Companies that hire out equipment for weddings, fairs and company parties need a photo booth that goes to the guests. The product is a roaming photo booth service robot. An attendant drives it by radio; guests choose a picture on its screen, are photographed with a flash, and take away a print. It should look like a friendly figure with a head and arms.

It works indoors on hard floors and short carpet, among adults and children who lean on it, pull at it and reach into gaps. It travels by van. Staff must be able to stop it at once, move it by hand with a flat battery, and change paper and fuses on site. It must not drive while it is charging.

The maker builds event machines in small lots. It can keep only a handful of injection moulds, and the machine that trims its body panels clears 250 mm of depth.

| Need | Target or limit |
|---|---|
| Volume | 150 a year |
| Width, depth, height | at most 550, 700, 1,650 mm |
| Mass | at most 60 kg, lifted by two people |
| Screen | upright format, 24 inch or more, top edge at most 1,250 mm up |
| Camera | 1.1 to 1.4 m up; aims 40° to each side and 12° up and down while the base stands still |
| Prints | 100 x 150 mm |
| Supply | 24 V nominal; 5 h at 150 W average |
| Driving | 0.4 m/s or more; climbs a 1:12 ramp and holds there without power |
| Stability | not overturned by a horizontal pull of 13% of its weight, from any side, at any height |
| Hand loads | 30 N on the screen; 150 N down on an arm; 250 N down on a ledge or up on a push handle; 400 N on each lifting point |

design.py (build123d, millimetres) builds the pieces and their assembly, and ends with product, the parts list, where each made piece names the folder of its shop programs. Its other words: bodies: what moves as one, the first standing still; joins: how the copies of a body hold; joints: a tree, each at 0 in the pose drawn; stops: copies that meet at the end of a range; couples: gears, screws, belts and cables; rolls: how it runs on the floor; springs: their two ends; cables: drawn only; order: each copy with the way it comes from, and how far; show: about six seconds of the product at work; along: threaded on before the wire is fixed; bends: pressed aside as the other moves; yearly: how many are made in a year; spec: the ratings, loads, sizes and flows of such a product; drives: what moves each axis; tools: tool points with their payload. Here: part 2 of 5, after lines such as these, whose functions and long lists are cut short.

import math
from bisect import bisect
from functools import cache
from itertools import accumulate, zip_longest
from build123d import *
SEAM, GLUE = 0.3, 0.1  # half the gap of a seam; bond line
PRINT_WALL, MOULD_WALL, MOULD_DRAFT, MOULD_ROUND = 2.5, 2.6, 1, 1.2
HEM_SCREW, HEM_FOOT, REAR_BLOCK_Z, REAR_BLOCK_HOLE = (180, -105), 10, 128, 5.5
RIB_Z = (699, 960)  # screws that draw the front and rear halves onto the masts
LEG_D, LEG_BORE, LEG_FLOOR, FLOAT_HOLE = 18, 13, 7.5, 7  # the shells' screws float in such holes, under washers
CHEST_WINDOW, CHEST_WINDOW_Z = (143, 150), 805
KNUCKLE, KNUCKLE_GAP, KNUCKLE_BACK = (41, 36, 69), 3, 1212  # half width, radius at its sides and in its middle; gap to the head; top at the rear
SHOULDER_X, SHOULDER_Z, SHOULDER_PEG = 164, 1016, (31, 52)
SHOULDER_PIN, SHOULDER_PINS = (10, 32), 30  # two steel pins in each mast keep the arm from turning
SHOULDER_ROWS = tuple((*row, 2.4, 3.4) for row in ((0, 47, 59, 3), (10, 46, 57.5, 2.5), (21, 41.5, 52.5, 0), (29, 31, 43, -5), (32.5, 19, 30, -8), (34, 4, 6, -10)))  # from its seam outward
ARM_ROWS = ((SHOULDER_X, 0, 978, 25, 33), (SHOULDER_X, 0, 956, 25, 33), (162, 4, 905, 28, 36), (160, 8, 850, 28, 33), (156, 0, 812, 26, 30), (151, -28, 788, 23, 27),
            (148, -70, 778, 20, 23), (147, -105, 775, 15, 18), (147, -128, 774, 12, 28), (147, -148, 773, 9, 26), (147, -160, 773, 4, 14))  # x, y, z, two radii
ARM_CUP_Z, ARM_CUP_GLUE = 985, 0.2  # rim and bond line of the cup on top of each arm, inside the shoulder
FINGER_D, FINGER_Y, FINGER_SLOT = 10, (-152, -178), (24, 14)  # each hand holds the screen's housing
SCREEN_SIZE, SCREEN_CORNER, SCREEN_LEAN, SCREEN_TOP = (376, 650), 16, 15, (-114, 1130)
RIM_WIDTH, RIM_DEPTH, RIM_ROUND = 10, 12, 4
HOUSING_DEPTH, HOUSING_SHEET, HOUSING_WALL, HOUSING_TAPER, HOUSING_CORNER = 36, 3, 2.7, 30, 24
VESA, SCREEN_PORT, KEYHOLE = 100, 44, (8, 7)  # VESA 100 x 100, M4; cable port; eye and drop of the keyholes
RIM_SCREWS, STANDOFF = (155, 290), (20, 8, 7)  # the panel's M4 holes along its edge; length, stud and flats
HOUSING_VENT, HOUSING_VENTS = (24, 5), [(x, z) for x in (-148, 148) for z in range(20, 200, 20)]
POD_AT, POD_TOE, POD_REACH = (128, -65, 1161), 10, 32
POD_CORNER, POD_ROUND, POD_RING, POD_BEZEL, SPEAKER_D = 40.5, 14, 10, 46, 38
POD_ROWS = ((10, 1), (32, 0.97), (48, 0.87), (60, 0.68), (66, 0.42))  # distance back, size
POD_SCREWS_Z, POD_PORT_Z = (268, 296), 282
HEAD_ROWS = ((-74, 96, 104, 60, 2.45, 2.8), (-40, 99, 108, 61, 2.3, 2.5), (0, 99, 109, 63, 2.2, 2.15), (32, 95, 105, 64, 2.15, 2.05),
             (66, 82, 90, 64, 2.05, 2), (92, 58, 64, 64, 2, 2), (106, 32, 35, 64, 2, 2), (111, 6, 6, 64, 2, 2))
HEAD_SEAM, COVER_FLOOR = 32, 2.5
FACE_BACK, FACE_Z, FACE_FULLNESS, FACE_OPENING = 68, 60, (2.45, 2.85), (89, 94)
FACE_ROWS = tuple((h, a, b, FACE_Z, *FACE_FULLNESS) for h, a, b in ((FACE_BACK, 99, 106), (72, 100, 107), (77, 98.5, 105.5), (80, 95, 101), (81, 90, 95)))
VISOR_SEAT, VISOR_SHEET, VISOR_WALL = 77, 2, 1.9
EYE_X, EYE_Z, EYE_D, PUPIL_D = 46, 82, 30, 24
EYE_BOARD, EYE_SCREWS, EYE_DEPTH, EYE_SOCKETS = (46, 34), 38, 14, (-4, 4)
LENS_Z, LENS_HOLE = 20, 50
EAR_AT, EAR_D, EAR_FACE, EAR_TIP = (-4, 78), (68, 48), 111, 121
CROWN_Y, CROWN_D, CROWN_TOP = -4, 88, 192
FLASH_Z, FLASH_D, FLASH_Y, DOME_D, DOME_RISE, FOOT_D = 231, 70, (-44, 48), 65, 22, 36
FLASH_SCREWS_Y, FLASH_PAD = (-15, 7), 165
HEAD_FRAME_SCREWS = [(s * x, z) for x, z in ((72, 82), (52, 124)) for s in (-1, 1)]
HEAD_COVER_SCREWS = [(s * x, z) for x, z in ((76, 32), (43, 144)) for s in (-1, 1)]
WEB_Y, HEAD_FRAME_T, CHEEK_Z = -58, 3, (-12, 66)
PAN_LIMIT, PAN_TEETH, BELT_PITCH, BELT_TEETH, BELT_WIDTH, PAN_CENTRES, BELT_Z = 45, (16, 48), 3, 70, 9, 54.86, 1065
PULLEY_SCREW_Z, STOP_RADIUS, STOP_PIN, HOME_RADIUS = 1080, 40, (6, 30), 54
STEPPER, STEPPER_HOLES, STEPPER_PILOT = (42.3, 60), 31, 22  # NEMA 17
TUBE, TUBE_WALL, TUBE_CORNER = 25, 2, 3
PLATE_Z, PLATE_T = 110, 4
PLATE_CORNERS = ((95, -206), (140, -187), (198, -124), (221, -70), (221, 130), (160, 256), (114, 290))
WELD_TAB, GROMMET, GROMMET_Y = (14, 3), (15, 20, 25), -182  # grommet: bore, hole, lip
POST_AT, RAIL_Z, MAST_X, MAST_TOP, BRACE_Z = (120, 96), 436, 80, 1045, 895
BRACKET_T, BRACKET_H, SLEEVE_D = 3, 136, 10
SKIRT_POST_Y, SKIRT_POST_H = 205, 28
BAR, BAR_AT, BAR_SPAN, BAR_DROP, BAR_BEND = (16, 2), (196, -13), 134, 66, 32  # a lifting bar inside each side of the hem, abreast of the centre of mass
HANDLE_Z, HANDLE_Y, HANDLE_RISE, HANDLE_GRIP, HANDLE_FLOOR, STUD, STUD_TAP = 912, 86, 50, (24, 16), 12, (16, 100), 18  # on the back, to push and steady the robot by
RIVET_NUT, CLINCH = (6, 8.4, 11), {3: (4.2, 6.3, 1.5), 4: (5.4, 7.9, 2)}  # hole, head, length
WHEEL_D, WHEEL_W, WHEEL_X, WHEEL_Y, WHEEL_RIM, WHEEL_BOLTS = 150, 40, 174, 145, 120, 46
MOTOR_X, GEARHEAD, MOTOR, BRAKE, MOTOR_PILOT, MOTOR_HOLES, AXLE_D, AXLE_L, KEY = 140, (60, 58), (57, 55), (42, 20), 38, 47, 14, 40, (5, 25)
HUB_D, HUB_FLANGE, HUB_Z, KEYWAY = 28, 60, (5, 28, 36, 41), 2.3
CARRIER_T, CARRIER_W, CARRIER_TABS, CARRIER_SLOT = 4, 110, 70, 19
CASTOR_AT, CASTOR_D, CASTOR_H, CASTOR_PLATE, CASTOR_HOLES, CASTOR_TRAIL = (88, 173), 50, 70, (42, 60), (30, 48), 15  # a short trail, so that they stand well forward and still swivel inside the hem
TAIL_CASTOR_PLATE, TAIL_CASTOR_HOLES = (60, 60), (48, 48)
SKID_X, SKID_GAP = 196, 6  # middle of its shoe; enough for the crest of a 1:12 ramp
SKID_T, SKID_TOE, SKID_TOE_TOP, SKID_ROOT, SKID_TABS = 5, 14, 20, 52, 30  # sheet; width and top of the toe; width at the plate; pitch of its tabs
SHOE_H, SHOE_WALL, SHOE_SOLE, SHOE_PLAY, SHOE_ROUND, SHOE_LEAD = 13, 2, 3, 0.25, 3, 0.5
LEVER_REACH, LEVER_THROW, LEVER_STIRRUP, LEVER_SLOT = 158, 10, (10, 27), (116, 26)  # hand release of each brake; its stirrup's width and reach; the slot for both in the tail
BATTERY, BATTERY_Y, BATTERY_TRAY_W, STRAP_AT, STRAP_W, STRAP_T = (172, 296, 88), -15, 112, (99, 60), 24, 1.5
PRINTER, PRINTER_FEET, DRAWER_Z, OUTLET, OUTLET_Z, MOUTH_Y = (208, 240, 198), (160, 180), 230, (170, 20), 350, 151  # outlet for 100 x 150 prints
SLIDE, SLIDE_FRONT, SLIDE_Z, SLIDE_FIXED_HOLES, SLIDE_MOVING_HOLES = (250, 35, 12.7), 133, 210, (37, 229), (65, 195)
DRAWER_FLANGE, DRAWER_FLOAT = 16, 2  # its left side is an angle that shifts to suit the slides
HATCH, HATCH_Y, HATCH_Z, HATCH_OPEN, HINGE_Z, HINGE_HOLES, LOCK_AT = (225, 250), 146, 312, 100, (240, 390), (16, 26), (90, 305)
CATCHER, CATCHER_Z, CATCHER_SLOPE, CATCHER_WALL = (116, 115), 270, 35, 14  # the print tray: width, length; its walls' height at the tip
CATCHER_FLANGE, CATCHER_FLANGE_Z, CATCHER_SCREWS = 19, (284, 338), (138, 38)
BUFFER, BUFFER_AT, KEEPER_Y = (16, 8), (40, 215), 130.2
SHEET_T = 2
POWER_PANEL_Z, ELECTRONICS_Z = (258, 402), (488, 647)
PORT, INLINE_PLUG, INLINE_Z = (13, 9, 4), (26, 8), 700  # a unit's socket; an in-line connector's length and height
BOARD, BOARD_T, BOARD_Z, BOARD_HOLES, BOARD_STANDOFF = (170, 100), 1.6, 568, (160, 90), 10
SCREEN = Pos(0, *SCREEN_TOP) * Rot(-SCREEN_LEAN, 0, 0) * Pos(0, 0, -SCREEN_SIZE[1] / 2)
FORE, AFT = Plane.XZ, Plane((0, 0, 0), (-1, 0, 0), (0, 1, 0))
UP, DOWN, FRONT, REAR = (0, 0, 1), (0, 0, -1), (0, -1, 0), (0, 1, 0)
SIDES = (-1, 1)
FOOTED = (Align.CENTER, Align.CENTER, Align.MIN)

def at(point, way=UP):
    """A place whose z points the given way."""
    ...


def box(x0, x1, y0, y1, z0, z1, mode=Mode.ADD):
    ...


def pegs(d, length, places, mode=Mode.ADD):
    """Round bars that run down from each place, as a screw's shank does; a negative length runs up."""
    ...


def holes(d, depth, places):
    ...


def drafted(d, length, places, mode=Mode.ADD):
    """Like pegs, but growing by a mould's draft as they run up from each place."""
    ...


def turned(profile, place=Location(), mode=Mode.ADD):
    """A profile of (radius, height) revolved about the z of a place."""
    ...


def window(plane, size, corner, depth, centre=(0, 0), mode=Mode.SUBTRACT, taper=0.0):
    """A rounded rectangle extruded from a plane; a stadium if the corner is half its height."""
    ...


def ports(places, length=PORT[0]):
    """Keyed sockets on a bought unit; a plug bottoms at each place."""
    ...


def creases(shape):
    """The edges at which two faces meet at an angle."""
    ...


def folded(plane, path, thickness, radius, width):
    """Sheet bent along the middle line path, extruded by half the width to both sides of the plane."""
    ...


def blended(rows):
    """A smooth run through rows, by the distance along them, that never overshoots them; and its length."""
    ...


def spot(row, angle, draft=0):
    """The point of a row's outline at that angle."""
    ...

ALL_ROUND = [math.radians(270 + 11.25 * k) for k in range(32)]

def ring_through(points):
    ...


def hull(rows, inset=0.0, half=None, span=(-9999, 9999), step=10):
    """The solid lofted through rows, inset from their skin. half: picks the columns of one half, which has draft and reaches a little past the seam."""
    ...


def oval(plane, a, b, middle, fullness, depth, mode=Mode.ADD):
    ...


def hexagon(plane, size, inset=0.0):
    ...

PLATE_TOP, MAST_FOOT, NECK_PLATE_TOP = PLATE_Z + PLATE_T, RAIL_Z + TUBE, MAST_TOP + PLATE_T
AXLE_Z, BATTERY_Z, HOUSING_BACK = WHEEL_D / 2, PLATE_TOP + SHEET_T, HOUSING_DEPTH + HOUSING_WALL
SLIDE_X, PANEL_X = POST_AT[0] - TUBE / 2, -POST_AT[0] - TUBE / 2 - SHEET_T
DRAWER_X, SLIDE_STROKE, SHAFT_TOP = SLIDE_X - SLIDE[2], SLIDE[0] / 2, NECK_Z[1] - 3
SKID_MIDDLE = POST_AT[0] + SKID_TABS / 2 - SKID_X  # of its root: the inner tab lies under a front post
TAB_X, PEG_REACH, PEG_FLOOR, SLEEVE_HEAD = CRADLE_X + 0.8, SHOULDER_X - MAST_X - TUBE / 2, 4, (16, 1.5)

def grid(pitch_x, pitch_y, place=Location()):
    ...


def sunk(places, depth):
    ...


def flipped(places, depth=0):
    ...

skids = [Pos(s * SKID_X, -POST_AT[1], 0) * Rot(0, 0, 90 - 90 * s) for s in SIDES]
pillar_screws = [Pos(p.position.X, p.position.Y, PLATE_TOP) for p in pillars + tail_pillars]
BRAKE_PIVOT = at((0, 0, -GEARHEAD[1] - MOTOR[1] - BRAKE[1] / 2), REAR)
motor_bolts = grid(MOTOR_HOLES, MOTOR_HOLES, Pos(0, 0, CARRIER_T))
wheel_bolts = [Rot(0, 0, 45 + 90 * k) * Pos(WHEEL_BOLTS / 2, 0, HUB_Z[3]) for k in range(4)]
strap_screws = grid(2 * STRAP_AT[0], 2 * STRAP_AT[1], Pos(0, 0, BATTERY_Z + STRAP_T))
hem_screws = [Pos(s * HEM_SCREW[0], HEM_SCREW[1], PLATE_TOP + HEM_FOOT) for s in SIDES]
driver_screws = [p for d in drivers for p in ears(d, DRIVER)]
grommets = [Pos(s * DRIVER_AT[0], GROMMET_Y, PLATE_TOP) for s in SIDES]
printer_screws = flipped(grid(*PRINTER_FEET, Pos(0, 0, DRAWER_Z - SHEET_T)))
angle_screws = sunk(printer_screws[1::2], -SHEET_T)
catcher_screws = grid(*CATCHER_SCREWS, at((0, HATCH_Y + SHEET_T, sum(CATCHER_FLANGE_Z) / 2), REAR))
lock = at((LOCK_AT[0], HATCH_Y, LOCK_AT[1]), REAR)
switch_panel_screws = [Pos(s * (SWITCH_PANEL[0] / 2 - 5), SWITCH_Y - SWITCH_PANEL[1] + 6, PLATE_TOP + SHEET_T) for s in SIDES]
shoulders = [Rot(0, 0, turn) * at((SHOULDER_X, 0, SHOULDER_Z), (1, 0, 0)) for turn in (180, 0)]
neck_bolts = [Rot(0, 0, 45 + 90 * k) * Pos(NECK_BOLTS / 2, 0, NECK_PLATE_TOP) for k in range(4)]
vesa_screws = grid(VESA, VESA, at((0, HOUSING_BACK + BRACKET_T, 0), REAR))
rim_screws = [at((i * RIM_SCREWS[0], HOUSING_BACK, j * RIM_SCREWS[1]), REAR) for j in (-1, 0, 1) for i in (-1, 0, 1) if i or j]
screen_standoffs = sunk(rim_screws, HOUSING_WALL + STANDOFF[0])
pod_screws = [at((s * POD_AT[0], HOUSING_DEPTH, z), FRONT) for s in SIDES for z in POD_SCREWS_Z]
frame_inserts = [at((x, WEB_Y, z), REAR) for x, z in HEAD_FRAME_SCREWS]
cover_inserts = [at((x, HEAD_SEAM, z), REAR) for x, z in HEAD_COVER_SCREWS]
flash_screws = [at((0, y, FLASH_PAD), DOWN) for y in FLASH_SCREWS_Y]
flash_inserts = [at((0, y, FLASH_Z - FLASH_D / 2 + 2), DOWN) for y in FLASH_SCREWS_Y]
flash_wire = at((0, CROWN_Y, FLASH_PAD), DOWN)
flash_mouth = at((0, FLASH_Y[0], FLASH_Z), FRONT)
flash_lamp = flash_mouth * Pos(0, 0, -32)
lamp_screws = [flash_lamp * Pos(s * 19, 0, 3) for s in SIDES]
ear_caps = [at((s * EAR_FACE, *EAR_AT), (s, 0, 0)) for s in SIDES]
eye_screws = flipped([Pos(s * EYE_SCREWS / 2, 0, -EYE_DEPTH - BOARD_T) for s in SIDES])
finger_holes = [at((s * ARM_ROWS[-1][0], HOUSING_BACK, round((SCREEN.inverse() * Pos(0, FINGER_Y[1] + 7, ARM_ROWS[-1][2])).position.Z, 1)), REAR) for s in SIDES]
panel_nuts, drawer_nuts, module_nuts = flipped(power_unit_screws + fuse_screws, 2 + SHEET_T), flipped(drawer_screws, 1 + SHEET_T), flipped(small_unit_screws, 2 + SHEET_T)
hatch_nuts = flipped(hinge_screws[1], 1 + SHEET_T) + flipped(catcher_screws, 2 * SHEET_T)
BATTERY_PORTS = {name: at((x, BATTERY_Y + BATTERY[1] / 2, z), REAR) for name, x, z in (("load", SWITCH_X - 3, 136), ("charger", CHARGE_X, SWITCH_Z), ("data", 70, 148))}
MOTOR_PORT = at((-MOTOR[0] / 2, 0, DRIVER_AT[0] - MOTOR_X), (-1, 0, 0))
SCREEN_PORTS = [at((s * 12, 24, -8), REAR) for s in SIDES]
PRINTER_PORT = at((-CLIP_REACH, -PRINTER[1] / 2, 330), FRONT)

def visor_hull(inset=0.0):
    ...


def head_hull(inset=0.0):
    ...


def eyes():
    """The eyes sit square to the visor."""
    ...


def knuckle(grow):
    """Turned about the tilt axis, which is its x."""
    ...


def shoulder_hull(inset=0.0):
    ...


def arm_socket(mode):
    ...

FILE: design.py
def shoulder_peg(inset, short, mode):
    window(Plane.XY.offset(20), [size + 1 - 2 * inset for size in SHOULDER_PEG], 5 - inset, PEG_REACH - 20 - short, mode=mode, taper=MOULD_DRAFT)


def make_shoulder_cover():
    with BuildPart() as cover:
        add(shoulder_hull())
        add(shoulder_hull(MOULD_WALL), mode=Mode.SUBTRACT)
        arm_socket(Mode.SUBTRACT)
        holes(11, -50, [Location()])  # for the bolt and its key
    return cover.part


def make_shoulder_mount():
    """Its peg stands on the mast and on the two pins in it, which take the arm's torque; one bolt holds it there."""
    with BuildPart() as mount:
        add(shoulder_hull())
        arm_socket(Mode.SUBTRACT)
        shoulder_peg(0, 0, Mode.ADD)
        fillet([edge for edge in creases(mount.part) if SHOULDER_ROWS[3][0] < edge.center().Z < PEG_REACH - PEG_FLOOR], MOULD_ROUND)
        add(shoulder_hull(MOULD_WALL), mode=Mode.SUBTRACT)
        shoulder_peg(3, PEG_FLOOR, Mode.SUBTRACT)
        fillet(mount.edges().filter_by_position(Axis.Z, PEG_REACH - PEG_FLOOR - 0.1, PEG_REACH - PEG_FLOOR + 0.1), MOULD_ROUND)
        with BuildSketch(Plane.XY.offset(PEG_REACH)), GridLocations(0, SHOULDER_PINS, 1, 2):
            SlotOverall(SHOULDER_PIN[0] + 1, SHOULDER_PIN[0] + 0.2, rotation=90)
        extrude(amount=-PEG_FLOOR, mode=Mode.SUBTRACT)
        holes(SLEEVE_D, -100, [Location()])
    return mount.part


def limiter(bore, outside, length, head):
    """A steel sleeve that takes a screw's preload; its head bears on the plastic."""
    r, (d, t) = outside / 2, head
    with BuildPart() as sleeve:
        turned([(bore / 2, t), (d / 2, t), (d / 2, 0), (r, 0), (r, 0.3 - length), (r - 0.3, -length), (bore / 2, -length)])
    return sleeve.part


def make_shoulder_pin():
    d, length = SHOULDER_PIN
    with BuildPart() as pin:
        pegs(d, length, [Location()])
        chamfer(pin.edges().filter_by(GeomType.CIRCLE), 1)
    return pin.part


def arm_hull(inset, short):
    row, length = blended(ARM_ROWS)
    wires = []
    for k in range(29):
        s = (length - short) * k / 28
        x, y, z, across, along = row(s)
        way = Vector(0, *row(s + 4)[1:3]) - Vector(0, *row(s - 4)[1:3]) if k else Vector(DOWN)
        plane = Plane((x, y, z), (1, 0, 0), way)
        wires.append(plane * ring_through([spot((0, across - inset, along - inset, 0, 2), t) for t in ALL_ROUND[::2]]))
    return Solid.make_loft(wires)


def arm_cup(inset, top):
    """The room in both halves of the left shoulder, up to that height."""
    with BuildPart() as cup:
        add(shoulders[1] * shoulder_hull(MOULD_WALL + ARM_CUP_GLUE + inset))
        split(bisect_by=Plane.YZ.offset(SHOULDER_X))
        split(bisect_by=Plane.XY.offset(top), keep=Keep.BOTTOM)
        mirror(about=Plane.YZ.offset(SHOULDER_X))
    return cup.part


def make_left_arm():
    """Its top flares into a cup, which is trapped between the shoulder's halves and bonded to both."""
    (x, _, z, *_), r, length = ARM_ROWS[-1], FINGER_D / 2, FINGER_Y[0] - FINGER_Y[1]
    with BuildPart() as arm:
        add(arm_hull(0, 0))
        add(arm_cup(0, ARM_CUP_Z))
        turned([(0, 0), (r, 0), (r, length - 2), (r - 2, length), (0, length)], at((x, FINGER_Y[0], z), FRONT))
        add(arm_cup(PRINT_WALL, ARM_CUP_Z + 1), mode=Mode.SUBTRACT)
        add(arm_hull(PRINT_WALL, 10), mode=Mode.SUBTRACT)
    return arm.part


def make_right_arm():
    with BuildPart() as arm:
        add(make_left_arm())
        mirror(about=Plane.YZ, mode=Mode.REPLACE)
    return arm.part


# ---------------------------------------------------------------- screen and pods

def screen_outline(inset):
    return (SCREEN_SIZE[0] - 2 * inset, SCREEN_SIZE[1] - 2 * inset), max(SCREEN_CORNER - inset, 3)


def make_light_frame():
    with BuildPart() as frame:
        window(AFT, *screen_outline(0), RIM_DEPTH, mode=Mode.ADD)
        fillet(frame.edges().group_by(Axis.Y)[0], RIM_ROUND)
        window(AFT, *screen_outline(RIM_WIDTH), RIM_DEPTH)
    return frame.part


def housing_form(grow, start=RIM_DEPTH):
    """The housing's inside, grown by a wall's thickness, from start to its back."""
    slope = math.radians(HOUSING_TAPER)
    spread = grow / math.cos(slope) + (RIM_DEPTH - start) * math.tan(slope)
    with BuildPart() as form:
        with BuildSketch(AFT.offset(start)):
            RectangleRounded(*screen_outline(4.5 - spread)[0], HOUSING_CORNER + spread - 4)
        extrude(amount=HOUSING_DEPTH + grow - start, taper=HOUSING_TAPER)
        fillet(form.edges().group_by(Axis.Y)[-1], 4 + grow)
    return form.part


def make_screen_housing():
    outside, inside = housing_form(HOUSING_WALL), housing_form(0, RIM_DEPTH - 2)
    with BuildPart() as housing:
        add(outside)
        add(inside, mode=Mode.SUBTRACT)
        window(AFT, SCREEN_SIZE, SCREEN_CORNER, RIM_DEPTH + GLUE)
        holes(5, 10, vesa_screws + rim_screws + pod_screws)
        holes(SCREEN_PORT, 10, [at((0, HOUSING_BACK, 0), REAR)])
        for hole in finger_holes:  # long enough to hang the screen in its keyholes
            window(Plane(hole * Rot(0, 0, 90)), FINGER_SLOT, FINGER_SLOT[1], -10, ((FINGER_SLOT[0] - FINGER_SLOT[1]) / 2, 0))
        holes(10, 10, [at((s * POD_AT[0], HOUSING_BACK, POD_PORT_Z), REAR) for s in SIDES])
        with BuildSketch(AFT.offset(HOUSING_BACK)):
            with Locations(*HOUSING_VENTS):
                SlotOverall(*HOUSING_VENT)
        extrude(amount=-6, mode=Mode.SUBTRACT)
    return housing.part


def make_touchscreen():
    with BuildPart() as screen:
        window(AFT.offset(0.5), *screen_outline(RIM_WIDTH + 0.5), 3, mode=Mode.ADD)
        window(AFT.offset(3.5), *screen_outline(RIM_WIDTH + 5), 10.5, mode=Mode.ADD)
        window(AFT.offset(14), (220, 420), 10, 10, mode=Mode.ADD)
        pegs(14, 12, sunk(vesa_screws, HOUSING_WALL + BRACKET_T))
        holes(4, 9, sunk(vesa_screws, HOUSING_WALL + BRACKET_T))
        pegs(10, 2, screen_standoffs)
        holes(4, STANDOFF[1] + 1, screen_standoffs)
        ports(SCREEN_PORTS)
    return screen.part


def make_screen_standoff():
    length, stud, flats = STANDOFF
    with BuildPart() as standoff:
        pegs(1.18 * flats, -length, [Location()])
        chamfer(standoff.edges().filter_by(GeomType.CIRCLE), 0.08 * flats)
        with BuildSketch():
            RegularPolygon(flats / 2, 6, major_radius=False, rotation=30)
        extrude(amount=length, mode=Mode.INTERSECT)
        turned([(0, 0), (1.545, 0), (1.545, -1.05), (2, -1.05), (2, 0.42 - stud), (1.58, -stud), (0, -stud)])  # M4, undercut
        holes(4, stud, [Pos(0, 0, length)])
    return standoff.part


def make_screen_lights():
    with BuildPart() as strip:  # stands on the light frame's inner face and shines outward
        window(AFT.offset(4), *screen_outline(RIM_WIDTH + 0.1), 8, mode=Mode.ADD)
        window(AFT.offset(4), *screen_outline(RIM_WIDTH + 2.1), 8)
    return strip.part


def make_pod_stalk():
    """Stands on the back of the screen housing; x = 0 is its middle."""
    _, y, z = POD_AT
    top = z - POD_CORNER * math.cos(math.pi / 6) - 1
    back = SCREEN * at((0, HOUSING_BACK, 0), REAR)
    with BuildPart() as stalk:
        window(Plane.XY.offset(top), (24, 44), 9, -86, (0, y - 11), Mode.ADD)
        window(Plane(back), (40, 800), 1, -60)
        box(-20, 20, y - 11, y - 40, top - 22, top + 1, Mode.SUBTRACT)
        turned([(0, 0), (6.9, 0), (6.9, 7), (6.4, 7.5), (0, 7.5)], Pos(0, y, top))
        window(Plane.XY.offset(top - 4), (19, 17), 6.5, -79, (0, y))
        holes(10, 13, [Pos(0, y, top + 8)])
        holes(10, 27, [SCREEN * at((0, HOUSING_BACK, POD_PORT_Z), FRONT)])
        holes(5, 7, [SCREEN * at((0, HOUSING_BACK, z), FRONT) for z in POD_SCREWS_Z])
    return stalk.part


def make_pod_shell():
    foot = at((0, -POD_CORNER * math.cos(math.pi / 6) - 1, -POD_REACH), FRONT)
    with BuildPart() as shell:
        loft([hexagon(Plane.XY.offset(-back), size) for back, size in POD_ROWS])
        loft([hexagon(Plane.XY.offset(-back + PRINT_WALL * (back > 62)), size, PRINT_WALL) for back, size in POD_ROWS], mode=Mode.SUBTRACT)
        pegs(21, 8, [foot])
        holes(14.2, 8, [foot])
    return shell.part


def make_pod_ring():
    with BuildPart() as ring:
        extrude(hexagon(Plane.XY, 1), -POD_RING)
        fillet(ring.edges().group_by(Axis.Z)[-1], 4)
        extrude(hexagon(Plane.XY.offset(-POD_RING), 1, PRINT_WALL + 0.5), -2)
        holes(POD_BEZEL, 20, [Location()])
    return ring.part


def make_pod_bezel():
    r, cone = POD_BEZEL / 2 - 0.1, SPEAKER_D / 2
    with BuildPart() as bezel:
        turned([(r, -9), (r, 0), (r + 0.8, 0), (r + 0.8, 0.8), (r - 1, 1.5), (cone, 1), (cone - 1.5, -2), (cone + 0.2, -2), (cone + 0.2, -9)])
    return bezel.part


def make_loudspeaker():
    r = SPEAKER_D / 2
    with BuildPart() as speaker:
        turned([(r, -2), (r, -5), (12, -12), (12, -20), (0, -20), (0, -9), (r - 5, -4), (r - 3.5, -1), (r - 2, -2)])
    return speaker.part


def make_loudspeaker_cone():
    r = SPEAKER_D / 2 - 5
    with BuildPart() as cone:
        with BuildSketch(Plane.XZ):
            with BuildLine():
                Polyline((0, -0.5), (0, -9), (r, -4))
                SagittaArc((r, -4), (0, -0.5), -0.9)
            make_face()
        revolve()
    return cone.part


def make_pod_lights():
    with BuildPart() as lights:
        turned([(23.5, 0), (29, 0), (29, -2.5), (23.5, -2.5)], Pos(0, 0, -POD_RING - 2))
    return lights.part


# ---------------------------------------------------------------- head

def make_head_shell():
    (_, a, b, middle, *fullness), opening, way_in = HEAD_ROWS[3], knuckle(KNUCKLE_GAP), KNUCKLE[0] + KNUCKLE_GAP - 0.5
    with BuildPart() as room:
        add(head_hull(PRINT_WALL))
        box(-110, 110, -90, 3 - FACE_BACK, -60, 180, Mode.SUBTRACT)
        oval(FORE.offset(FACE_BACK - 5), FACE_OPENING[0] - 2, FACE_OPENING[1] - 2, FACE_Z, FACE_FULLNESS, 10)
        for x, z in HEAD_FRAME_SCREWS:
            box(x - math.copysign(6, x), math.copysign(110, x), WEB_Y - 10, WEB_Y, z - 5, z + 5, Mode.SUBTRACT)
        for x, z in HEAD_COVER_SCREWS:
            outward = Plane((x, HEAD_SEAM, z), (x, 0, z - FACE_Z), FRONT)
            window(outward, (40, 10), 5, 10, (15, 0))
        window(Plane.XY.offset(FLASH_PAD), (16, 40), 6, 20, (0, CROWN_Y))
    with BuildPart() as shell:
        add(head_hull())
        for ear in ear_caps:
            turned([(0, 0), (EAR_D[1] / 2, 0), (EAR_D[0] / 2 - 2, -13), (EAR_D[0] / 2, -24), (0, -24)], ear)
        add(room.part, mode=Mode.SUBTRACT)
        box(-130, 130, HEAD_SEAM, 130, -60, 180, Mode.SUBTRACT)
        box(-130, 130, -90, -FACE_BACK, -60, 180, Mode.SUBTRACT)
        with BuildPart():  # the lip that locates the cover
            oval(AFT.offset(HEAD_SEAM - 3), a - 1, b - 1, middle, fullness, 2.5)
            oval(AFT.offset(HEAD_SEAM - 2), a - 3.9, b - 3.9, middle, fullness, 5)
            oval(AFT.offset(HEAD_SEAM - 4), a - 5.6, b - 5.6, middle, fullness, 8, Mode.SUBTRACT)
            holes(30, 20, sunk(cover_inserts, -10))
            box(-100, 100, 0, 60, -70, 30, Mode.SUBTRACT)
        add(opening, mode=Mode.SUBTRACT)
        box(-way_in, way_in, 0, 40, -70, -15, Mode.SUBTRACT)
        holes(EAR_D[1] - 8, 30, ear_caps)
        holes(5, 8, frame_inserts)
        holes(4, 7, cover_inserts)
        holes(4.5, 20, flash_screws)
        holes(7, 20, [flash_wire])
        holes(5, 6, [at((0, 4 - FACE_BACK, FACE_Z + 99), REAR)])  # for the face light's lead
    return shell.part


def make_head_cover():
    opening = knuckle(KNUCKLE_GAP)
    with BuildPart() as room:
        add(head_hull(MOULD_WALL))
        drafted(10, 70, cover_inserts, Mode.SUBTRACT)
    with BuildPart() as cover:
        add(head_hull())
        add(room.part, mode=Mode.SUBTRACT)
        box(-130, 130, -90, HEAD_SEAM, -60, 180, Mode.SUBTRACT)
        add(opening, mode=Mode.SUBTRACT)
        holes(3.4, -COVER_FLOOR, cover_inserts)
        drafted(6.5, 70, sunk(cover_inserts, -COVER_FLOOR), Mode.SUBTRACT)
    return cover.part


def make_face_rim():
    a, b = FACE_OPENING
    with BuildPart() as rim:
        add(FORE * hull(FACE_ROWS, step=3))
        with BuildPart(mode=Mode.SUBTRACT):  # channel for the lights
            oval(FORE.offset(60), a + 7.5, b + 9.5, FACE_Z, FACE_FULLNESS, 16)
            oval(FORE.offset(60), a + 1.5, b + 2, FACE_Z, FACE_FULLNESS, 16, Mode.SUBTRACT)
        oval(FORE.offset(VISOR_SEAT), a, b, FACE_Z, FACE_FULLNESS, 10, Mode.SUBTRACT)
        oval(FORE.offset(60), a - 4, b - 4, FACE_Z, FACE_FULLNESS, 30, Mode.SUBTRACT)
    return rim.part


def make_face_lights():
    a, b = FACE_OPENING
    with BuildPart() as strip:
        oval(FORE.offset(FACE_BACK), a + 6.5, b + 7.5, FACE_Z, FACE_FULLNESS, 6)
        oval(FORE.offset(FACE_BACK), a + 2.5, b + 3.5, FACE_Z, FACE_FULLNESS, 6, Mode.SUBTRACT)
    return strip.part


def make_visor():
    seats = sunk(eyes(), -3)
    with BuildPart() as visor:
        add(visor_hull())
        box(-110, 110, -VISOR_SEAT - GLUE, 0, -60, 180, Mode.SUBTRACT)
        add(visor_hull(VISOR_WALL), mode=Mode.SUBTRACT)
        holes(EYE_D, 10, seats)
        holes(LENS_HOLE, 30, [at((0, -115, LENS_Z), FRONT)])
    return visor.part

def make_eye_ring():
    """Leads the light of the eye board through the visor."""
    r, pupil = EYE_D / 2 - 0.1, PUPIL_D / 2
    with BuildPart() as ring:
        window(Plane.XY.offset(-5), (EYE_SCREWS + 7, EYE_D + 3), 12, -1.5, mode=Mode.ADD)
        pegs(6, 6 - EYE_DEPTH, sunk(flipped(eye_screws), -BOARD_T))
        turned([(0, -6), (r, -6), (r, 0), (r - 0.5, 0.5), (0, 0.5)])
        holes(PUPIL_D, 2.5, [Pos(0, 0, 0.5)])
        holes(2 * pupil - 4, 10, [Location()])
        holes(1.7, 6.5, sunk(eye_screws, BOARD_T))
    return ring.part


def make_pupil():
    with BuildPart() as pupil:
        turned([(0, -2), (PUPIL_D / 2 - 0.5, -2), (PUPIL_D / 2 - 0.1, -1.6), (PUPIL_D / 2 - 0.1, 0.3), (0, 0.3)])
    return pupil.part


def make_eye_board():
    with BuildPart() as board:
        window(Plane.XY, EYE_BOARD, 8, BOARD_T, mode=Mode.ADD)
        holes(2.2, 5, [Pos(s * EYE_SCREWS / 2, 0, BOARD_T) for s in SIDES])
    return board.part


def make_lens_hood():
    r = LENS_HOLE / 2 - 0.1
    with BuildPart() as hood:
        turned([(r, 0), (r, 20), (r - 1.5, 20), (r - 1.5, 5), (r - 2.1, 5), (r - 2.1, 3), (r - 2.7, 3), (r - 2.7, 1.5), (r - 3.3, 1.5), (r - 3.3, 0)], at((0, -93, LENS_Z), FRONT))
        add(visor_hull(-0.5), mode=Mode.INTERSECT)
    return hood.part


def make_ear_cap():
    r, rise = EAR_D[1] / 2, EAR_TIP - EAR_FACE
    with BuildPart() as cap:
        turned([(0, 0), (r - 0.5, 0), (r - 4, rise - 1.5), (r - 9, rise), (0, rise)])
        fillet(cap.edges().filter_by(GeomType.CIRCLE).sort_by(Axis.Z)[1], 4)
        turned([(0, 0), (r - 4.1, 0), (r - 4.1, -4), (r - 4.6, -4.5), (0, -4.5)])
        turned([(0, -5), (r - 6, -5), (r - 6, rise - 4.5), (r - 10, rise - 2), (0, rise - 2)], mode=Mode.SUBTRACT)
    return cap.part


def crown_dome(inset):
    rise = 30
    radius = ((CROWN_D / 2 + 2) ** 2 + rise ** 2) / (2 * rise)
    with Locations((0, CROWN_Y, CROWN_TOP + 1.5 - radius)):
        Sphere(radius - inset, arc_size1=15, align=None)


def make_crown():
    _, a, b, middle, *fullness = HEAD_ROWS[3]
    with BuildPart() as crown:
        crown_dome(0)
        with BuildPart(mode=Mode.SUBTRACT):
            crown_dome(3)
            window(Plane.XY.offset(150), (16, 36), 6, 60, (0, CROWN_Y))
            holes(2 * FOOT_D, -10, [Pos(0, CROWN_Y, CROWN_TOP - 6)])
        holes(FOOT_D + 0.4, -10, [Pos(0, CROWN_Y, CROWN_TOP - 3)])
        add(head_hull(-0.1), mode=Mode.SUBTRACT)
        oval(AFT.offset(HEAD_SEAM - 2), a + 1, b + 1, middle, fullness, 20, Mode.SUBTRACT)  # the head's cover slides out under it
        holes(4.5, 40, flash_screws)
        holes(7, 40, [flash_wire])
    return crown.part


def flash_body(grow=0.0, mode=Mode.ADD):
    r, length = FLASH_D / 2 + grow, FLASH_Y[1] - FLASH_Y[0]
    pegs(2 * r, length, [flash_mouth], mode)


def make_flash_foot():
    with BuildPart() as foot:
        pegs(FOOT_D, -16, [Pos(0, CROWN_Y, CROWN_TOP - 3)])
        flash_body(0, Mode.SUBTRACT)
        holes(4.5, 50, flash_screws)
        holes(7, 50, [flash_wire])
    return foot.part


def make_flash_barrel():
    r, length = FLASH_D / 2, FLASH_Y[1] - FLASH_Y[0]
    with BuildPart() as barrel:
        flash_body()
        fillet(barrel.edges().filter_by(GeomType.CIRCLE).sort_by(Axis.Y)[-1], 10)
        chamfer(barrel.edges().filter_by(GeomType.CIRCLE).sort_by(Axis.Y)[0], 0.6)
        with BuildPart(mode=Mode.SUBTRACT):
            turned([(0, 0), (DOME_D / 2 + 0.1, 0), (DOME_D / 2 + 0.1, -4), (r - 3.5, -4), (r - 3.5, 10 - length), (r - 10, 3 - length), (0, 3 - length)], flash_mouth)
            box(-8, 8, CROWN_Y - 17, CROWN_Y + 17, FLASH_Z - r, FLASH_Z - r + 11, Mode.SUBTRACT)
            pegs(FLASH_D, 3, [flash_lamp], Mode.SUBTRACT)  # bulkhead for the lamp
        pegs(7, 8, sunk(lamp_screws, 3))
        holes(2.3, 8, sunk(lamp_screws, 3))
        holes(22, 3, [flash_lamp])
        holes(5, 8, flash_inserts)
        holes(5, -5, flash_inserts)
        holes(7, 45, [flash_wire])
        with BuildSketch(AFT.offset(FLASH_Y[1])):  # vents
            with Locations((0, FLASH_Z)), GridLocations(0, 7, 1, 5):
                SlotOverall(30, 3)
        extrude(amount=-4, mode=Mode.SUBTRACT)
    return barrel.part


def make_flash_dome():
    r = DOME_D / 2
    with BuildPart() as dome:
        with BuildSketch(Plane.XZ):
            for inset, mode in ((0, Mode.ADD), (1.6, Mode.SUBTRACT)):
                Ellipse(r - inset, DOME_RISE - inset, mode=mode)
            split(bisect_by=Plane.XZ, keep=Keep.BOTTOM)
            with Locations((r - 0.8, -2)):
                Rectangle(1.6, 4)
            split(bisect_by=Plane.YZ)
        revolve()
    return dome.part


# ---------------------------------------------------------------- frame

def square_tube(length):
    window(Plane.XY, (TUBE, TUBE), TUBE_CORNER, length, mode=Mode.ADD)
    window(Plane.XY, (TUBE - 2 * TUBE_WALL, TUBE - 2 * TUBE_WALL), TUBE_CORNER - TUBE_WALL, length)


PLATE_TAPS = {4: sunk(driver_screws, 2) + sunk(switch_panel_screws, SHEET_T), 5: sunk(strap_screws, SHEET_T + STRAP_T) + sunk(hem_screws, HEM_FOOT)}


def make_chassis_plate():
    with BuildPart() as plate:
        with BuildSketch(Plane.XY.offset(PLATE_Z)) as outline:
            Polygon(*PLATE_CORNERS, *[(-x, y) for x, y in PLATE_CORNERS[::-1]], align=None)
            fillet(outline.vertices(), 40)
            for s in SIDES:
                with Locations((s * (WHEEL_X + 30), WHEEL_Y)):  # open to the side, so that a wheel comes off its hub
                    RectangleRounded(WHEEL_W + 68, WHEEL_D, 5, mode=Mode.SUBTRACT)
                with Locations((s * (MOTOR_X + CARRIER_T / 2), WHEEL_Y)), GridLocations(0, CARRIER_TABS, 1, 2):
                    Rectangle(CARRIER_T + 0.2, WELD_TAB[0] + 0.2, mode=Mode.SUBTRACT)
            with Locations(*skids), Locations((SKID_MIDDLE, 0)), GridLocations(SKID_TABS, 0, 2, 1):
                Rectangle(WELD_TAB[0] + 0.2, SKID_T + 0.2, mode=Mode.SUBTRACT)
        extrude(amount=PLATE_T)
        holes(6.6, PLATE_T, pillar_screws)
        holes(GROMMET[1], PLATE_T, grommets)
        for d, places in PLATE_TAPS.items():
            holes(d, PLATE_T, places)
    return plate.part


POST_NUTS = [at((s * TUBE / 2, 0, z - PLATE_TOP), (s, 0, 0)) for s, z in ((1, SLIDE_Z), *((-1, z) for z in POWER_PANEL_Z))]
SKIRT_POST_NUT = at((0, TUBE / 2, REAR_BLOCK_Z - PLATE_TOP), REAR)
MAST_NUTS = [at((0, TUBE / 2, z - MAST_FOOT), REAR) for z in ELECTRONICS_Z]
MAST_RIB_HOLES = [at((0, TUBE / 2, z - MAST_FOOT), REAR) for z in RIB_Z]
MAST_ARM_HOLE = at((TUBE / 2, 0, SHOULDER_Z - MAST_FOOT), (1, 0, 0))
MAST_PIN_HOLES = [MAST_ARM_HOLE * Pos(0, j * SHOULDER_PINS / 2, 0) for j in SIDES]
MAST_STUD_HOLE = at((0, TUBE / 2, HANDLE_Z - MAST_FOOT), REAR)
BEAM_NUT, BRACE_NUT = (at((0, TUBE / 2, half), REAR) for half in (SLIDE_X, MAST_X - TUBE / 2))


def rivet_nut_holes(places):
    hole, head, _ = RIVET_NUT
    for place in places:
        turned([(0, 0), (head / 2, 0), (hole / 2, (hole - head) / 2), (hole / 2, -5), (0, -5)], place, Mode.SUBTRACT)


def make_post():
    with BuildPart() as post:
        square_tube(RAIL_Z - PLATE_TOP)
        rivet_nut_holes(POST_NUTS)
    return post.part


def make_skirt_post():
    with BuildPart() as post:
        square_tube(SKIRT_POST_H)
        rivet_nut_holes([SKIRT_POST_NUT])
    return post.part


def make_lifting_bar():
    """Hangs under the chassis plate; two people lift the robot by the pair."""
    (d, wall), y = BAR, BAR_SPAN / 2
    with BuildPart() as bar:
        with BuildLine() as path:
            FilletPolyline((0, -y, 0), (0, -y, -BAR_DROP), (0, y, -BAR_DROP), (0, y, 0), radius=BAR_BEND)
        with BuildSketch(Plane((0, -y, 0))):
            Circle(d / 2)
            Circle(d / 2 - wall, mode=Mode.SUBTRACT)
        sweep(path=path.line)
    return bar.part


def make_handle_stud():
    """Is welded through a mast, and reaches out through the rear torso, which so carries none of the handle's load."""
    with BuildPart() as stud:
        pegs(*STUD, [Location()])
        turned([(0, 0), (4, 0), (4, -STUD_TAP), (3.4, -STUD_TAP), (3.4, -STUD_TAP - 3), (0, -STUD_TAP - 5)], mode=Mode.SUBTRACT)  # M8
    return stud.part


def make_handle():
    (width, thickness), feet = HANDLE_GRIP, [Pos(s * MAST_X, 0, HANDLE_FLOOR) for s in SIDES]
    with BuildPart() as handle:
        with BuildSketch(Plane.XZ) as side:
            Rectangle(2 * MAST_X + width, HANDLE_RISE, align=(Align.CENTER, Align.MIN))
            fillet(side.vertices().group_by(Axis.Y)[-1], thickness + 10)
            Rectangle(2 * MAST_X - width, HANDLE_RISE - thickness, align=(Align.CENTER, Align.MIN), mode=Mode.SUBTRACT)
            fillet(side.vertices().filter_by_position(Axis.Y, HANDLE_RISE - thickness - 1, HANDLE_RISE - thickness + 1), 10)
        extrude(amount=width / 2, both=True)
        fillet([edge for edge in creases(handle.part) if edge.center().Z > 1], 4)
        holes(8.5, HANDLE_FLOOR, feet)
        holes(13.6, -HANDLE_RISE, feet)
    return handle.part


def make_side_rail():
    with BuildPart() as rail:
        square_tube(2 * POST_AT[1] + TUBE + 10)
    return rail.part


def make_cross_beam():
    with BuildPart() as beam:
        square_tube(2 * SLIDE_X)
        rivet_nut_holes([BEAM_NUT])
    return beam.part


def make_mast_brace():
    with BuildPart() as brace:
        square_tube(2 * MAST_X - TUBE)
        rivet_nut_holes([BRACE_NUT])
    return brace.part


def make_mast():
    with BuildPart() as mast:
        square_tube(MAST_TOP - MAST_FOOT)
        rivet_nut_holes(MAST_NUTS)
        holes(FLOAT_HOLE, TUBE, MAST_RIB_HOLES)
        holes(SLEEVE_D + 0.2, TUBE, [MAST_ARM_HOLE])
        holes(SHOULDER_PIN[0], TUBE, MAST_PIN_HOLES)
        holes(STUD[0], TUBE, [MAST_STUD_HOLE])
    return mast.part


def screen_bracket(hand):
    """An angle from a mast to one side of the screen's VESA holes. The screen hangs in the upper one, a keyhole, while it is screwed on."""
    x, y = hand * (MAST_X - TUBE / 2 - BRACKET_T / 2), HOUSING_BACK + BRACKET_T / 2
    heel = [(SCREEN.inverse() * Pos(0, 6, CHEST_WINDOW_Z + rise)).position for rise in (-62, 62)]
    with BuildPart() as bracket:
        folded(Plane.XY, [(x, 250), (x, y), (hand * (VESA / 2 - 14), y)], BRACKET_T, BRACKET_T, 300)
        with BuildSketch(Plane.YZ) as side:
            Polygon((30, -BRACKET_H / 2), (60, -BRACKET_H / 2), *[(p.Y, p.Z) for p in heel], (60, BRACKET_H / 2), (30, BRACKET_H / 2), align=None)
            fillet(side.vertices().filter_by_position(Axis.X, 50, 300), 5)
            with Locations((125, 16)):
                Circle(32, mode=Mode.SUBTRACT)
        extrude(amount=100, both=True, mode=Mode.INTERSECT)
        holes(4.5, BRACKET_T, vesa_screws)
        with BuildSketch(AFT.offset(HOUSING_BACK)):
            with Locations((-hand * VESA / 2, VESA / 2 + KEYHOLE[1])):
                Circle(KEYHOLE[0] / 2)
                Rectangle(4.5, KEYHOLE[1], align=(Align.CENTER, Align.MAX))
        extrude(amount=BRACKET_T, mode=Mode.SUBTRACT)
    return bracket.part


def make_left_screen_bracket():
    return screen_bracket(1)


def make_right_screen_bracket():
    return screen_bracket(-1)


def make_neck_plate():
    with BuildPart() as plate:
        with BuildSketch(Plane.XY.offset(MAST_TOP)) as outline:
            half = [(27, -79), (MAST_X + 18, -20), (MAST_X + 18, 20), (27, 68)]
            Polygon(*half, *[(-x, y) for x, y in half[::-1]], align=None)
            fillet(outline.vertices(), 8)
            Circle(17, mode=Mode.SUBTRACT)
            with Locations((0, -PAN_CENTRES)):  # slots to tighten the belt
                SlotOverall(STEPPER_PILOT + 2.2, STEPPER_PILOT + 0.2, rotation=90, mode=Mode.SUBTRACT)
                with GridLocations(STEPPER_HOLES, STEPPER_HOLES, 2, 2):
                    SlotOverall(5.5, 3.5, rotation=90, mode=Mode.SUBTRACT)
            SlotArc(CenterArc((0, 0), STOP_RADIUS, 90 - PAN_LIMIT - 1, 2 * PAN_LIMIT + 2, mode=Mode.PRIVATE), 7, mode=Mode.SUBTRACT)  # hard stops of the pan
        extrude(amount=PLATE_T)
        holes(4.5, PLATE_T, neck_bolts)
        holes(8.4, PLATE_T, [Pos(0, HOME_RADIUS, NECK_PLATE_TOP)])
    return plate.part


# ---------------------------------------------------------------- running gear

def make_motor_carrier():
    """Tabbed into the chassis plate and welded. The motor's shaft comes up through the slot, and the motor is pushed onto its pilot."""
    top, half = PLATE_Z - AXLE_Z, GEARHEAD[0] / 2 + 3
    with BuildPart() as carrier:
        with BuildSketch() as outline:
            Polygon((-half, -half), (half, -half), (CARRIER_W / 2, top), (-CARRIER_W / 2, top), align=None)
            fillet(outline.vertices().group_by(Axis.Y)[0], 6)
            with Locations((0, top)), GridLocations(CARRIER_TABS, 0, 2, 1):
                Rectangle(*WELD_TAB, align=(Align.CENTER, Align.MIN))
            Circle(MOTOR_PILOT / 2 + 0.1, mode=Mode.SUBTRACT)
            Rectangle(CARRIER_SLOT, half, align=(Align.CENTER, Align.MAX), mode=Mode.SUBTRACT)
        extrude(amount=CARRIER_T)
        holes(5.5, CARRIER_T, motor_bolts)
    return carrier.part


def make_wheel_hub():
    r, flange, (z0, z1, z2, z3) = HUB_D / 2, HUB_FLANGE / 2, HUB_Z
    with BuildPart() as hub:
        turned([(AXLE_D / 2, z0), (r - 0.5, z0), (r, z0 + 0.5), (r, z1), (flange, z1), (flange, z2), (r - 0.03, z2), (r - 0.03, z3 - 0.5), (r - 0.53, z3), (AXLE_D / 2, z3)])
        box(0, AXLE_D / 2 + KEYWAY, -KEY[0] / 2, KEY[0] / 2, z0, z3, Mode.SUBTRACT)  # DIN 6885 keyway
        holes(5, z3 - z1, wheel_bolts)
    return hub.part


def make_gearmotor():
    with BuildPart() as motor:
        window(Plane.XY, (GEARHEAD[0], GEARHEAD[0]), 6, -GEARHEAD[1], mode=Mode.ADD)
        pegs(MOTOR[0], MOTOR[1], [Pos(0, 0, -GEARHEAD[1])])
        pegs(*BRAKE, [Pos(0, 0, -GEARHEAD[1] - MOTOR[1])])
        pegs(5, BRAKE[0] + 6, sunk([BRAKE_PIVOT], -BRAKE[0] / 2 - 3))
        pegs(MOTOR_PILOT - 0.04, -3, [Location()])
        window(Plane(MOTOR_PORT), PORT[:2], 1, -3, mode=Mode.ADD)
        ports([MOTOR_PORT])
        holes(17.06, 28, [Pos(0, 0, 3)])
        holes(5, 12, sunk(motor_bolts, CARRIER_T))
    return motor.part


def make_brake_lever():
    """Its stirrup lifts the brake's armature, and latches at each end; it points along x from its pivot, which is z."""
    (width, reach), leg = LEVER_STIRRUP, BRAKE[0] / 2 + 1.1
    with BuildPart() as lever:
        folded(Plane.XZ, [(-5, leg), (reach - 1, leg), (reach - 1, -leg), (-5, -leg)], 2, 2, width)
        turned([(0, reach), (4, reach), (4, LEVER_REACH - 26), (6, LEVER_REACH - 26), (8, LEVER_REACH - 3), (5, LEVER_REACH), (0, LEVER_REACH)], at((0, 0, 0), (1, 0, 0)))
        holes(5.1, 4 * leg, [Pos(0, 0, 2 * leg)])
    return lever.part


KEY_SEAT = Plane((AXLE_D / 2 - 3, 0, 22), UP, (1, 0, 0))


def make_gearmotor_shaft():
    r = AXLE_D / 2 - 0.01
    with BuildPart() as shaft:
        turned([(0, -24.95), (8.5, -24.95), (8.5, HUB_Z[0]), (r, HUB_Z[0]), (r, AXLE_L - 0.5), (r - 0.5, AXLE_L), (0, AXLE_L)])
        window(KEY_SEAT, KEY[::-1], KEY[0] / 2, 5)
        holes(6, 16, [Pos(0, 0, AXLE_L)])
    return shaft.part


def make_key():
    with BuildPart() as key:
        window(KEY_SEAT, (KEY[1] - 0.04, KEY[0] - 0.02), KEY[0] / 2, KEY[0], mode=Mode.ADD)
    return key.part


def make_wheel_centre():
    rim, inner, outer = WHEEL_RIM / 2, WHEEL_X - MOTOR_X - WHEEL_W / 2 + 1, WHEEL_X - MOTOR_X + WHEEL_W / 2 - 1
    with BuildPart() as centre:
        turned([(HUB_D / 2, HUB_Z[2]), (rim - 5, HUB_Z[2]), (rim - 4, inner), (rim, inner), (rim, outer), (rim - 4, outer), (rim - 5, HUB_Z[3]), (HUB_D / 2, HUB_Z[3])])
        holes(5.5, 5, wheel_bolts)
        holes(16, 5, [Rot(0, 0, 60 * k) * Pos(43, 0, HUB_Z[3]) for k in range(6)])
    return centre.part


def make_tyre():
    with BuildPart() as tyre:
        pegs(WHEEL_D, WHEEL_W, [Pos(0, 0, WHEEL_X - MOTOR_X + WHEEL_W / 2)])
        fillet(tyre.edges().filter_by(GeomType.CIRCLE), 8)
        holes(WHEEL_RIM, -100, [Location()])
    return tyre.part


CASTOR_AXLE = Location((-CASTOR_TRAIL, 0, CASTOR_D / 2 - CASTOR_H), (90, 0, 0))


def castor_top(size, pitches):
    window(Plane.XY, size, 5, -2, mode=Mode.ADD)
    holes(6.2, 2, grid(*pitches))


def castor_axle(place):
    """A bolt and its nut."""
    pegs(6, 38, [place * Pos(0, 0, 19)])
    for s in SIDES:
        with BuildSketch(Plane(place * Pos(0, 0, s * 14.5))) as head:
            RegularPolygon(4.8, 6, major_radius=False)
        extrude(head.sketch, s * 4)


def make_castor_plate():
    with BuildPart() as plate:
        castor_top(CASTOR_PLATE, CASTOR_HOLES)
        turned([(0, -2), (14.4, -2), (18.4, -5.9), (4, -5.9), (4, -12.1), (5.8, -12.1), (3.6, -14), (0, -14)])  # upper race and king pin
    return plate.part


def make_castor_fork():
    with BuildPart() as fork:
        folded(Plane.YZ, [(-13.5, -70), (-13.5, -11), (13.5, -11), (13.5, -70)], 2, 3, 100)
        with BuildSketch(Plane.XZ):
            with Locations((-CASTOR_TRAIL, CASTOR_D / 2 - CASTOR_H)):
                Circle(8)
            Polygon((-20, -10), (-CASTOR_TRAIL - 8, CASTOR_D / 2 - CASTOR_H), (-CASTOR_TRAIL + 5, CASTOR_D / 2 - CASTOR_H - 6), (20, -18), (20, -10), align=None)
        extrude(amount=20, both=True, mode=Mode.INTERSECT)
        turned([(0, -10), (20, -10), (18.4, -6), (0, -6)])  # lower race
        holes(8.2, 14, [Location()])
        castor_axle(CASTOR_AXLE)
    return fork.part


def make_fixed_castor():
    """Its wheel lies under the middle of its plate."""
    z, axle = CASTOR_D / 2 - CASTOR_H, Pos(CASTOR_TRAIL, 0, 0) * CASTOR_AXLE
    with BuildPart() as fork:
        folded(Plane.YZ, [(-13.5, -70), (-13.5, -3), (13.5, -3), (13.5, -70)], 2, 2, 100)
        with BuildSketch(Plane.XZ) as cheek:
            Polygon((-22, 0), (-22, -8), (-8, z - 8), (8, z - 8), (22, -8), (22, 0), align=None)
            fillet(cheek.vertices().group_by(Axis.Y)[0], 6)
        extrude(amount=20, both=True, mode=Mode.INTERSECT)
        castor_top(TAIL_CASTOR_PLATE, TAIL_CASTOR_HOLES)
        castor_axle(axle)
    return fork.part


def make_castor_wheel():
    with BuildPart() as wheel:
        pegs(CASTOR_D, 20, [CASTOR_AXLE * Pos(0, 0, 10)])
        fillet(wheel.edges().filter_by(GeomType.CIRCLE), 3)
        holes(33, 6, [CASTOR_AXLE * Pos(0, 0, z) for z in (10, -4)])
        pegs(15, 24.6, [CASTOR_AXLE * Pos(0, 0, 12.3)])
        holes(6.2, 30, [CASTOR_AXLE * Pos(0, 0, 15)])
    return wheel.part


def make_skid():
    """Keeps the robot from tipping sideways. It is tabbed into the chassis plate under a post and welded; its toe reaches out along x."""
    toe, tip = SKID_TOE / 2, SKID_GAP + SHOE_SOLE
    with BuildPart() as skid:
        with BuildSketch(Plane.XZ) as outline:
            Polygon((-toe, tip), (toe, tip), (toe, SKID_TOE_TOP), (SKID_MIDDLE + SKID_ROOT / 2, PLATE_Z), (SKID_MIDDLE - SKID_ROOT / 2, PLATE_Z), (-toe, SKID_TOE_TOP), align=None)
            fillet(outline.vertices().group_by(Axis.Y)[1], SKID_T / 2)
            fillet(outline.vertices().group_by(Axis.Y)[0], 1)
            with Locations((SKID_MIDDLE, PLATE_Z)), GridLocations(SKID_TABS, 0, 2, 1):
                Rectangle(*WELD_TAB, align=(Align.CENTER, Align.MIN))
        extrude(amount=SKID_T / 2, both=True)
    return skid.part


def make_skid_shoe():
    """Blunts a skid's toe, and glides over a low sill without marking it."""
    pocket = [size + 2 * SHOE_PLAY for size in (SKID_TOE, SKID_T)]
    with BuildPart() as shoe:
        Box(*[size + 2 * SHOE_WALL for size in pocket], SHOE_H, align=FOOTED)
        fillet(shoe.edges().filter_by_position(Axis.Z, 0, SHOE_H - 1), SHOE_ROUND)
        with Locations((0, 0, SHOE_SOLE)):
            Box(*pocket, SHOE_H, align=FOOTED, mode=Mode.SUBTRACT)
        chamfer(shoe.faces().sort_by(Axis.Z)[-1].inner_wires()[0].edges(), SHOE_LEAD)
    return shoe.part


# ---------------------------------------------------------------- battery, printer and hatch

def make_battery_tray():
    z, end = PLATE_TOP + SHEET_T / 2, BATTERY[1] / 2 + 4
    with BuildPart() as tray:
        for s in SIDES:
            window(Plane.XY.offset(PLATE_TOP), (2 * STRAP_AT[0] + 14, STRAP_W + 4), 5, SHEET_T, (0, s * STRAP_AT[1]), Mode.ADD)
        folded(Plane.YZ, [(BATTERY_Y - end, z + 14), (BATTERY_Y - end, z), (BATTERY_Y + end, z), (BATTERY_Y + end, z + 14)], SHEET_T, SHEET_T, BATTERY_TRAY_W)
        holes(5.5, 10, strap_screws)
        holes(8, 10, driver_screws)  # clear of their tips
    return tray.part


def make_battery_strap():
    x, foot, top = BATTERY[0] / 2 + 2 + STRAP_T / 2, BATTERY_Z + STRAP_T / 2, BATTERY_Z + BATTERY[2] + 2 + STRAP_T / 2
    toe = STRAP_AT[0] + 7
    with BuildPart() as strap:
        folded(Plane.XZ, [(-toe, foot), (-x, foot), (-x, top), (x, top), (x, foot), (toe, foot)], STRAP_T, STRAP_T, STRAP_W)
        holes(5.5, 5, [Pos(s * STRAP_AT[0], 0, foot + 2) for s in SIDES])
    return strap.part


def make_battery_pad():
    with BuildPart() as pad:  # 3 mm foam, squeezed to 2 under the strap
        window(Plane.XY.offset(BATTERY_Z + BATTERY[2] - 1), (BATTERY[0] - 20, STRAP_W - 2), 2, 3, mode=Mode.ADD)
    return pad.part


def make_battery():
    with BuildPart() as battery:
        window(Plane.XY.offset(BATTERY_Z), BATTERY[:2], 8, BATTERY[2], (0, BATTERY_Y), Mode.ADD)
        ports([BATTERY_PORTS["load"]], 18)
        ports([BATTERY_PORTS["charger"]])
        ports([BATTERY_PORTS["data"]], 10)
    return battery.part


def make_pillar(length):
    with BuildPart() as pillar:
        with BuildSketch():
            RegularPolygon(5, 6, major_radius=False)
            Circle(3, mode=Mode.SUBTRACT)
        extrude(amount=length)
    return pillar.part


def make_drawer():
    x, top, low = DRAWER_X - SHEET_T / 2, DRAWER_Z - SHEET_T / 2, SLIDE_Z - DRAWER_FLANGE
    with BuildPart() as drawer:
        folded(Plane.XZ.offset(-4), [(-x, low), (-x, top), (x - DRAWER_FLOAT, top)], SHEET_T, SHEET_T, PRINTER[1])
        folded(Plane.YZ, [(100, top), (SLIDE_FRONT + 3, top), (SLIDE_FRONT + 3, top - 24)], SHEET_T, SHEET_T, 120)  # to pull by
        holes(CLINCH[4][0], SHEET_T, drawer_nuts)
        holes(4.5, SHEET_T, printer_screws)
    return drawer.part


def make_drawer_angle():
    """The drawer's left side. The printer's screws clamp it through slots, once it has found its place between the slides."""
    x, top = DRAWER_X - SHEET_T / 2, DRAWER_Z - 1.5 * SHEET_T
    with BuildPart() as angle:
        folded(Plane.XZ.offset(-4), [(PRINTER_FEET[0] / 2 - 12, top), (x, top), (x, SLIDE_Z - DRAWER_FLANGE)], SHEET_T, SHEET_T, PRINTER[1])
        holes(CLINCH[4][0], SHEET_T, drawer_nuts)
        for place in angle_screws:
            window(Plane(place), (4.5 + 2 * DRAWER_FLOAT, 4.5), 3, -SHEET_T)
    return angle.part


def slide_rail(height, web, lip, inset):
    """One channel of a ball slide; its balls are not drawn."""
    way = math.copysign(1, lip - web)
    box(inset - SLIDE[0], 0, -height / 2, height / 2, web, lip)
    box(inset - SLIDE[0], 0, 1 - height / 2, height / 2 - 1, web + way, lip, Mode.SUBTRACT)


def ball_tracks(spread, d, mode):
    pegs(d, SLIDE[0] - 3, [at((0, s * spread / 2, 7.6), (1, 0, 0)) for s in SIDES], mode)


def make_slide_outer():
    with BuildPart() as rail:
        slide_rail(SLIDE[1], 0, 10.9, 0)
        for s in SIDES:
            box(-SLIDE[0], 0, s * 15.2, s * 17, 1, 10.9)
        ball_tracks(30.5, 3.3, Mode.SUBTRACT)
        box(-SLIDE[0], 3 - SLIDE[0], -6, 6, 0, 9.7)  # the stop at the back
        box(-8, -5, 7, 12, 0, 3)  # stops the middle rail
        holes(4.5, 1, [Pos(-x, 0, 1) for x in SLIDE_FIXED_HOLES])
        holes(10, 1, [Pos(-x, 0, 1) for x in SLIDE_MOVING_HOLES])
    return rail.part


def make_slide_middle():
    with BuildPart() as rail:
        slide_rail(28, 3.4, 11.3, 3)
        ball_tracks(30.5, 3.2, Mode.ADD)
        ball_tracks(23.5, 3.2, Mode.ADD)
        box(-11 - SLIDE_STROKE, -8 - SLIDE_STROKE, 7, 12, 1.4, 4)
        box(6 - SLIDE[0] + SLIDE_STROKE, 9 - SLIDE[0] + SLIDE_STROKE, 5, 8.5, 4, 9)  # stops the inner rail
        holes(10, 2, [Pos(-x, 0, 5) for x in SLIDE_FIXED_HOLES + SLIDE_MOVING_HOLES])
    return rail.part


def make_slide_inner():
    with BuildPart() as rail:
        slide_rail(21, SLIDE[2], 5.2, 3)
        ball_tracks(23.5, 3.3, Mode.SUBTRACT)
        box(3 - SLIDE[0], 6 - SLIDE[0], 5, 8.5, 6, SLIDE[2])
        holes(4.5, 1, [Pos(-x, 0, SLIDE[2]) for x in SLIDE_MOVING_HOLES])
        holes(10, 1, [Pos(-x, 0, SLIDE[2]) for x in SLIDE_FIXED_HOLES])
    return rail.part


def make_printer():
    w, depth, h = PRINTER
    with BuildPart() as printer:
        window(Plane.XY.offset(DRAWER_Z), (w, depth), 10, h, mode=Mode.ADD)
        fillet(printer.edges().group_by(Axis.Z)[-1], 6)
        window(AFT.offset(depth / 2), (124, 14), 4, MOUTH_Y - depth / 2, (0, OUTLET_Z), Mode.ADD)  # the mouth reaches through the hatch, so that a print falls clear
        window(AFT.offset(depth / 2 - 10), (108, 5), 1, 50, (0, OUTLET_Z))
        ports([PRINTER_PORT], 16)
        window(AFT.offset(depth / 2 - 2), (150, 56), 5, 2, (0, DRAWER_Z + 45))  # scrap tray
        holes(4, 9, sunk(printer_screws, SHEET_T))
    return printer.part


def make_hatch():
    with BuildPart() as hatch:
        window(AFT.offset(HATCH_Y), HATCH, 6, -SHEET_T, (0, HATCH_Z), Mode.ADD)
        window(AFT.offset(HATCH_Y), OUTLET, 4, -SHEET_T, (0, OUTLET_Z))
        holes(16.3, SHEET_T, [lock])
        holes(CLINCH[3][0], SHEET_T, hatch_nuts)
    return hatch.part


CATCHER_OUT = Vector(0, 1, 0).rotate(Axis.X, CATCHER_SLOPE)
CATCHER_FLOOR = Plane(Vector(0, HATCH_Y + 2.7, CATCHER_Z) + CATCHER_OUT * CATCHER[1] / 2, (1, 0, 0), Vector(1, 0, 0).cross(CATCHER_OUT))


def make_print_tray():
    """A hopper that ends well within the tail. Its walls hang from the hatch by their flanges and brace its floor, down which the prints slide back."""
    (width, length), (low, top), t = CATCHER, CATCHER_FLANGE_Z, SHEET_T
    wall, seat, heel = (width - t) / 2, HATCH_Y + t / 2, HATCH_Y + 2 * t
    corners = [CATCHER_FLOOR.from_local_coords((0, s * length / 2, rise)) for s, rise in ((-1, 1.5 * t), (-1, -t), (1, -t), (1, CATCHER_WALL))]
    with BuildPart() as tray:
        folded(Plane(CATCHER_FLOOR.origin, (1, 0, 0), -CATCHER_OUT), [(-wall, 90), (-wall, 0), (wall, 0), (wall, 90)], t, t, length)
        with BuildSketch(Plane.YZ) as side:
            Polygon(*[(p.Y, p.Z) for p in corners], (heel, top), (heel, low), align=None)
            fillet(side.vertices().sort_by(Axis.Y)[-1], 6)
        extrude(amount=width, both=True, mode=Mode.INTERSECT)
        for s in SIDES:
            folded(Plane.XY.offset((low + top) / 2), [(s * wall, heel + t), (s * wall, seat), (s * (wall + CATCHER_FLANGE), seat)], t, t, top - low)
        fillet(tray.edges().filter_by(Axis.Y).filter_by(lambda edge: abs(edge.center().X) > wall + CATCHER_FLANGE - 1), 4)
        holes(3.4, t, catcher_screws)
    return tray.part

def make_drawer_buffer():
    """The locked hatch presses it 1 mm onto the drawer, which so stays in while the robot drives."""
    r, height = BUFFER[0] / 2, BUFFER[1]
    with BuildPart() as buffer:
        turned([(0, 0), (r, 0), (r - 1, height - 1), (r - 2, height), (0, height)])
    return buffer.part


def hinge_leaf(side, knuckles):
    box(side * 2.2, side * 12.5, -2, -1, -20, 20)
    for z0, z1 in knuckles:
        box(0, side * 3, -2, -1, z0, z1)
        pegs(4, z1 - z0, [Pos(0, 0, z1)])
    holes(3.3, 1, [at((side * HINGE_HOLES[0] / 2, -1, j * HINGE_HOLES[1] / 2), REAR) for j in SIDES])


def make_hinge_fixed_leaf():
    with BuildPart() as leaf:
        hinge_leaf(-1, [(-20, -8.05), (8.05, 20)])
        pegs(2, 40, [Pos(0, 0, 20)])
    return leaf.part


def make_hinge_moving_leaf():
    with BuildPart() as leaf:
        hinge_leaf(1, [(-8, 8)])
        holes(2.08, 40, [Pos(0, 0, 20)])
    return leaf.part
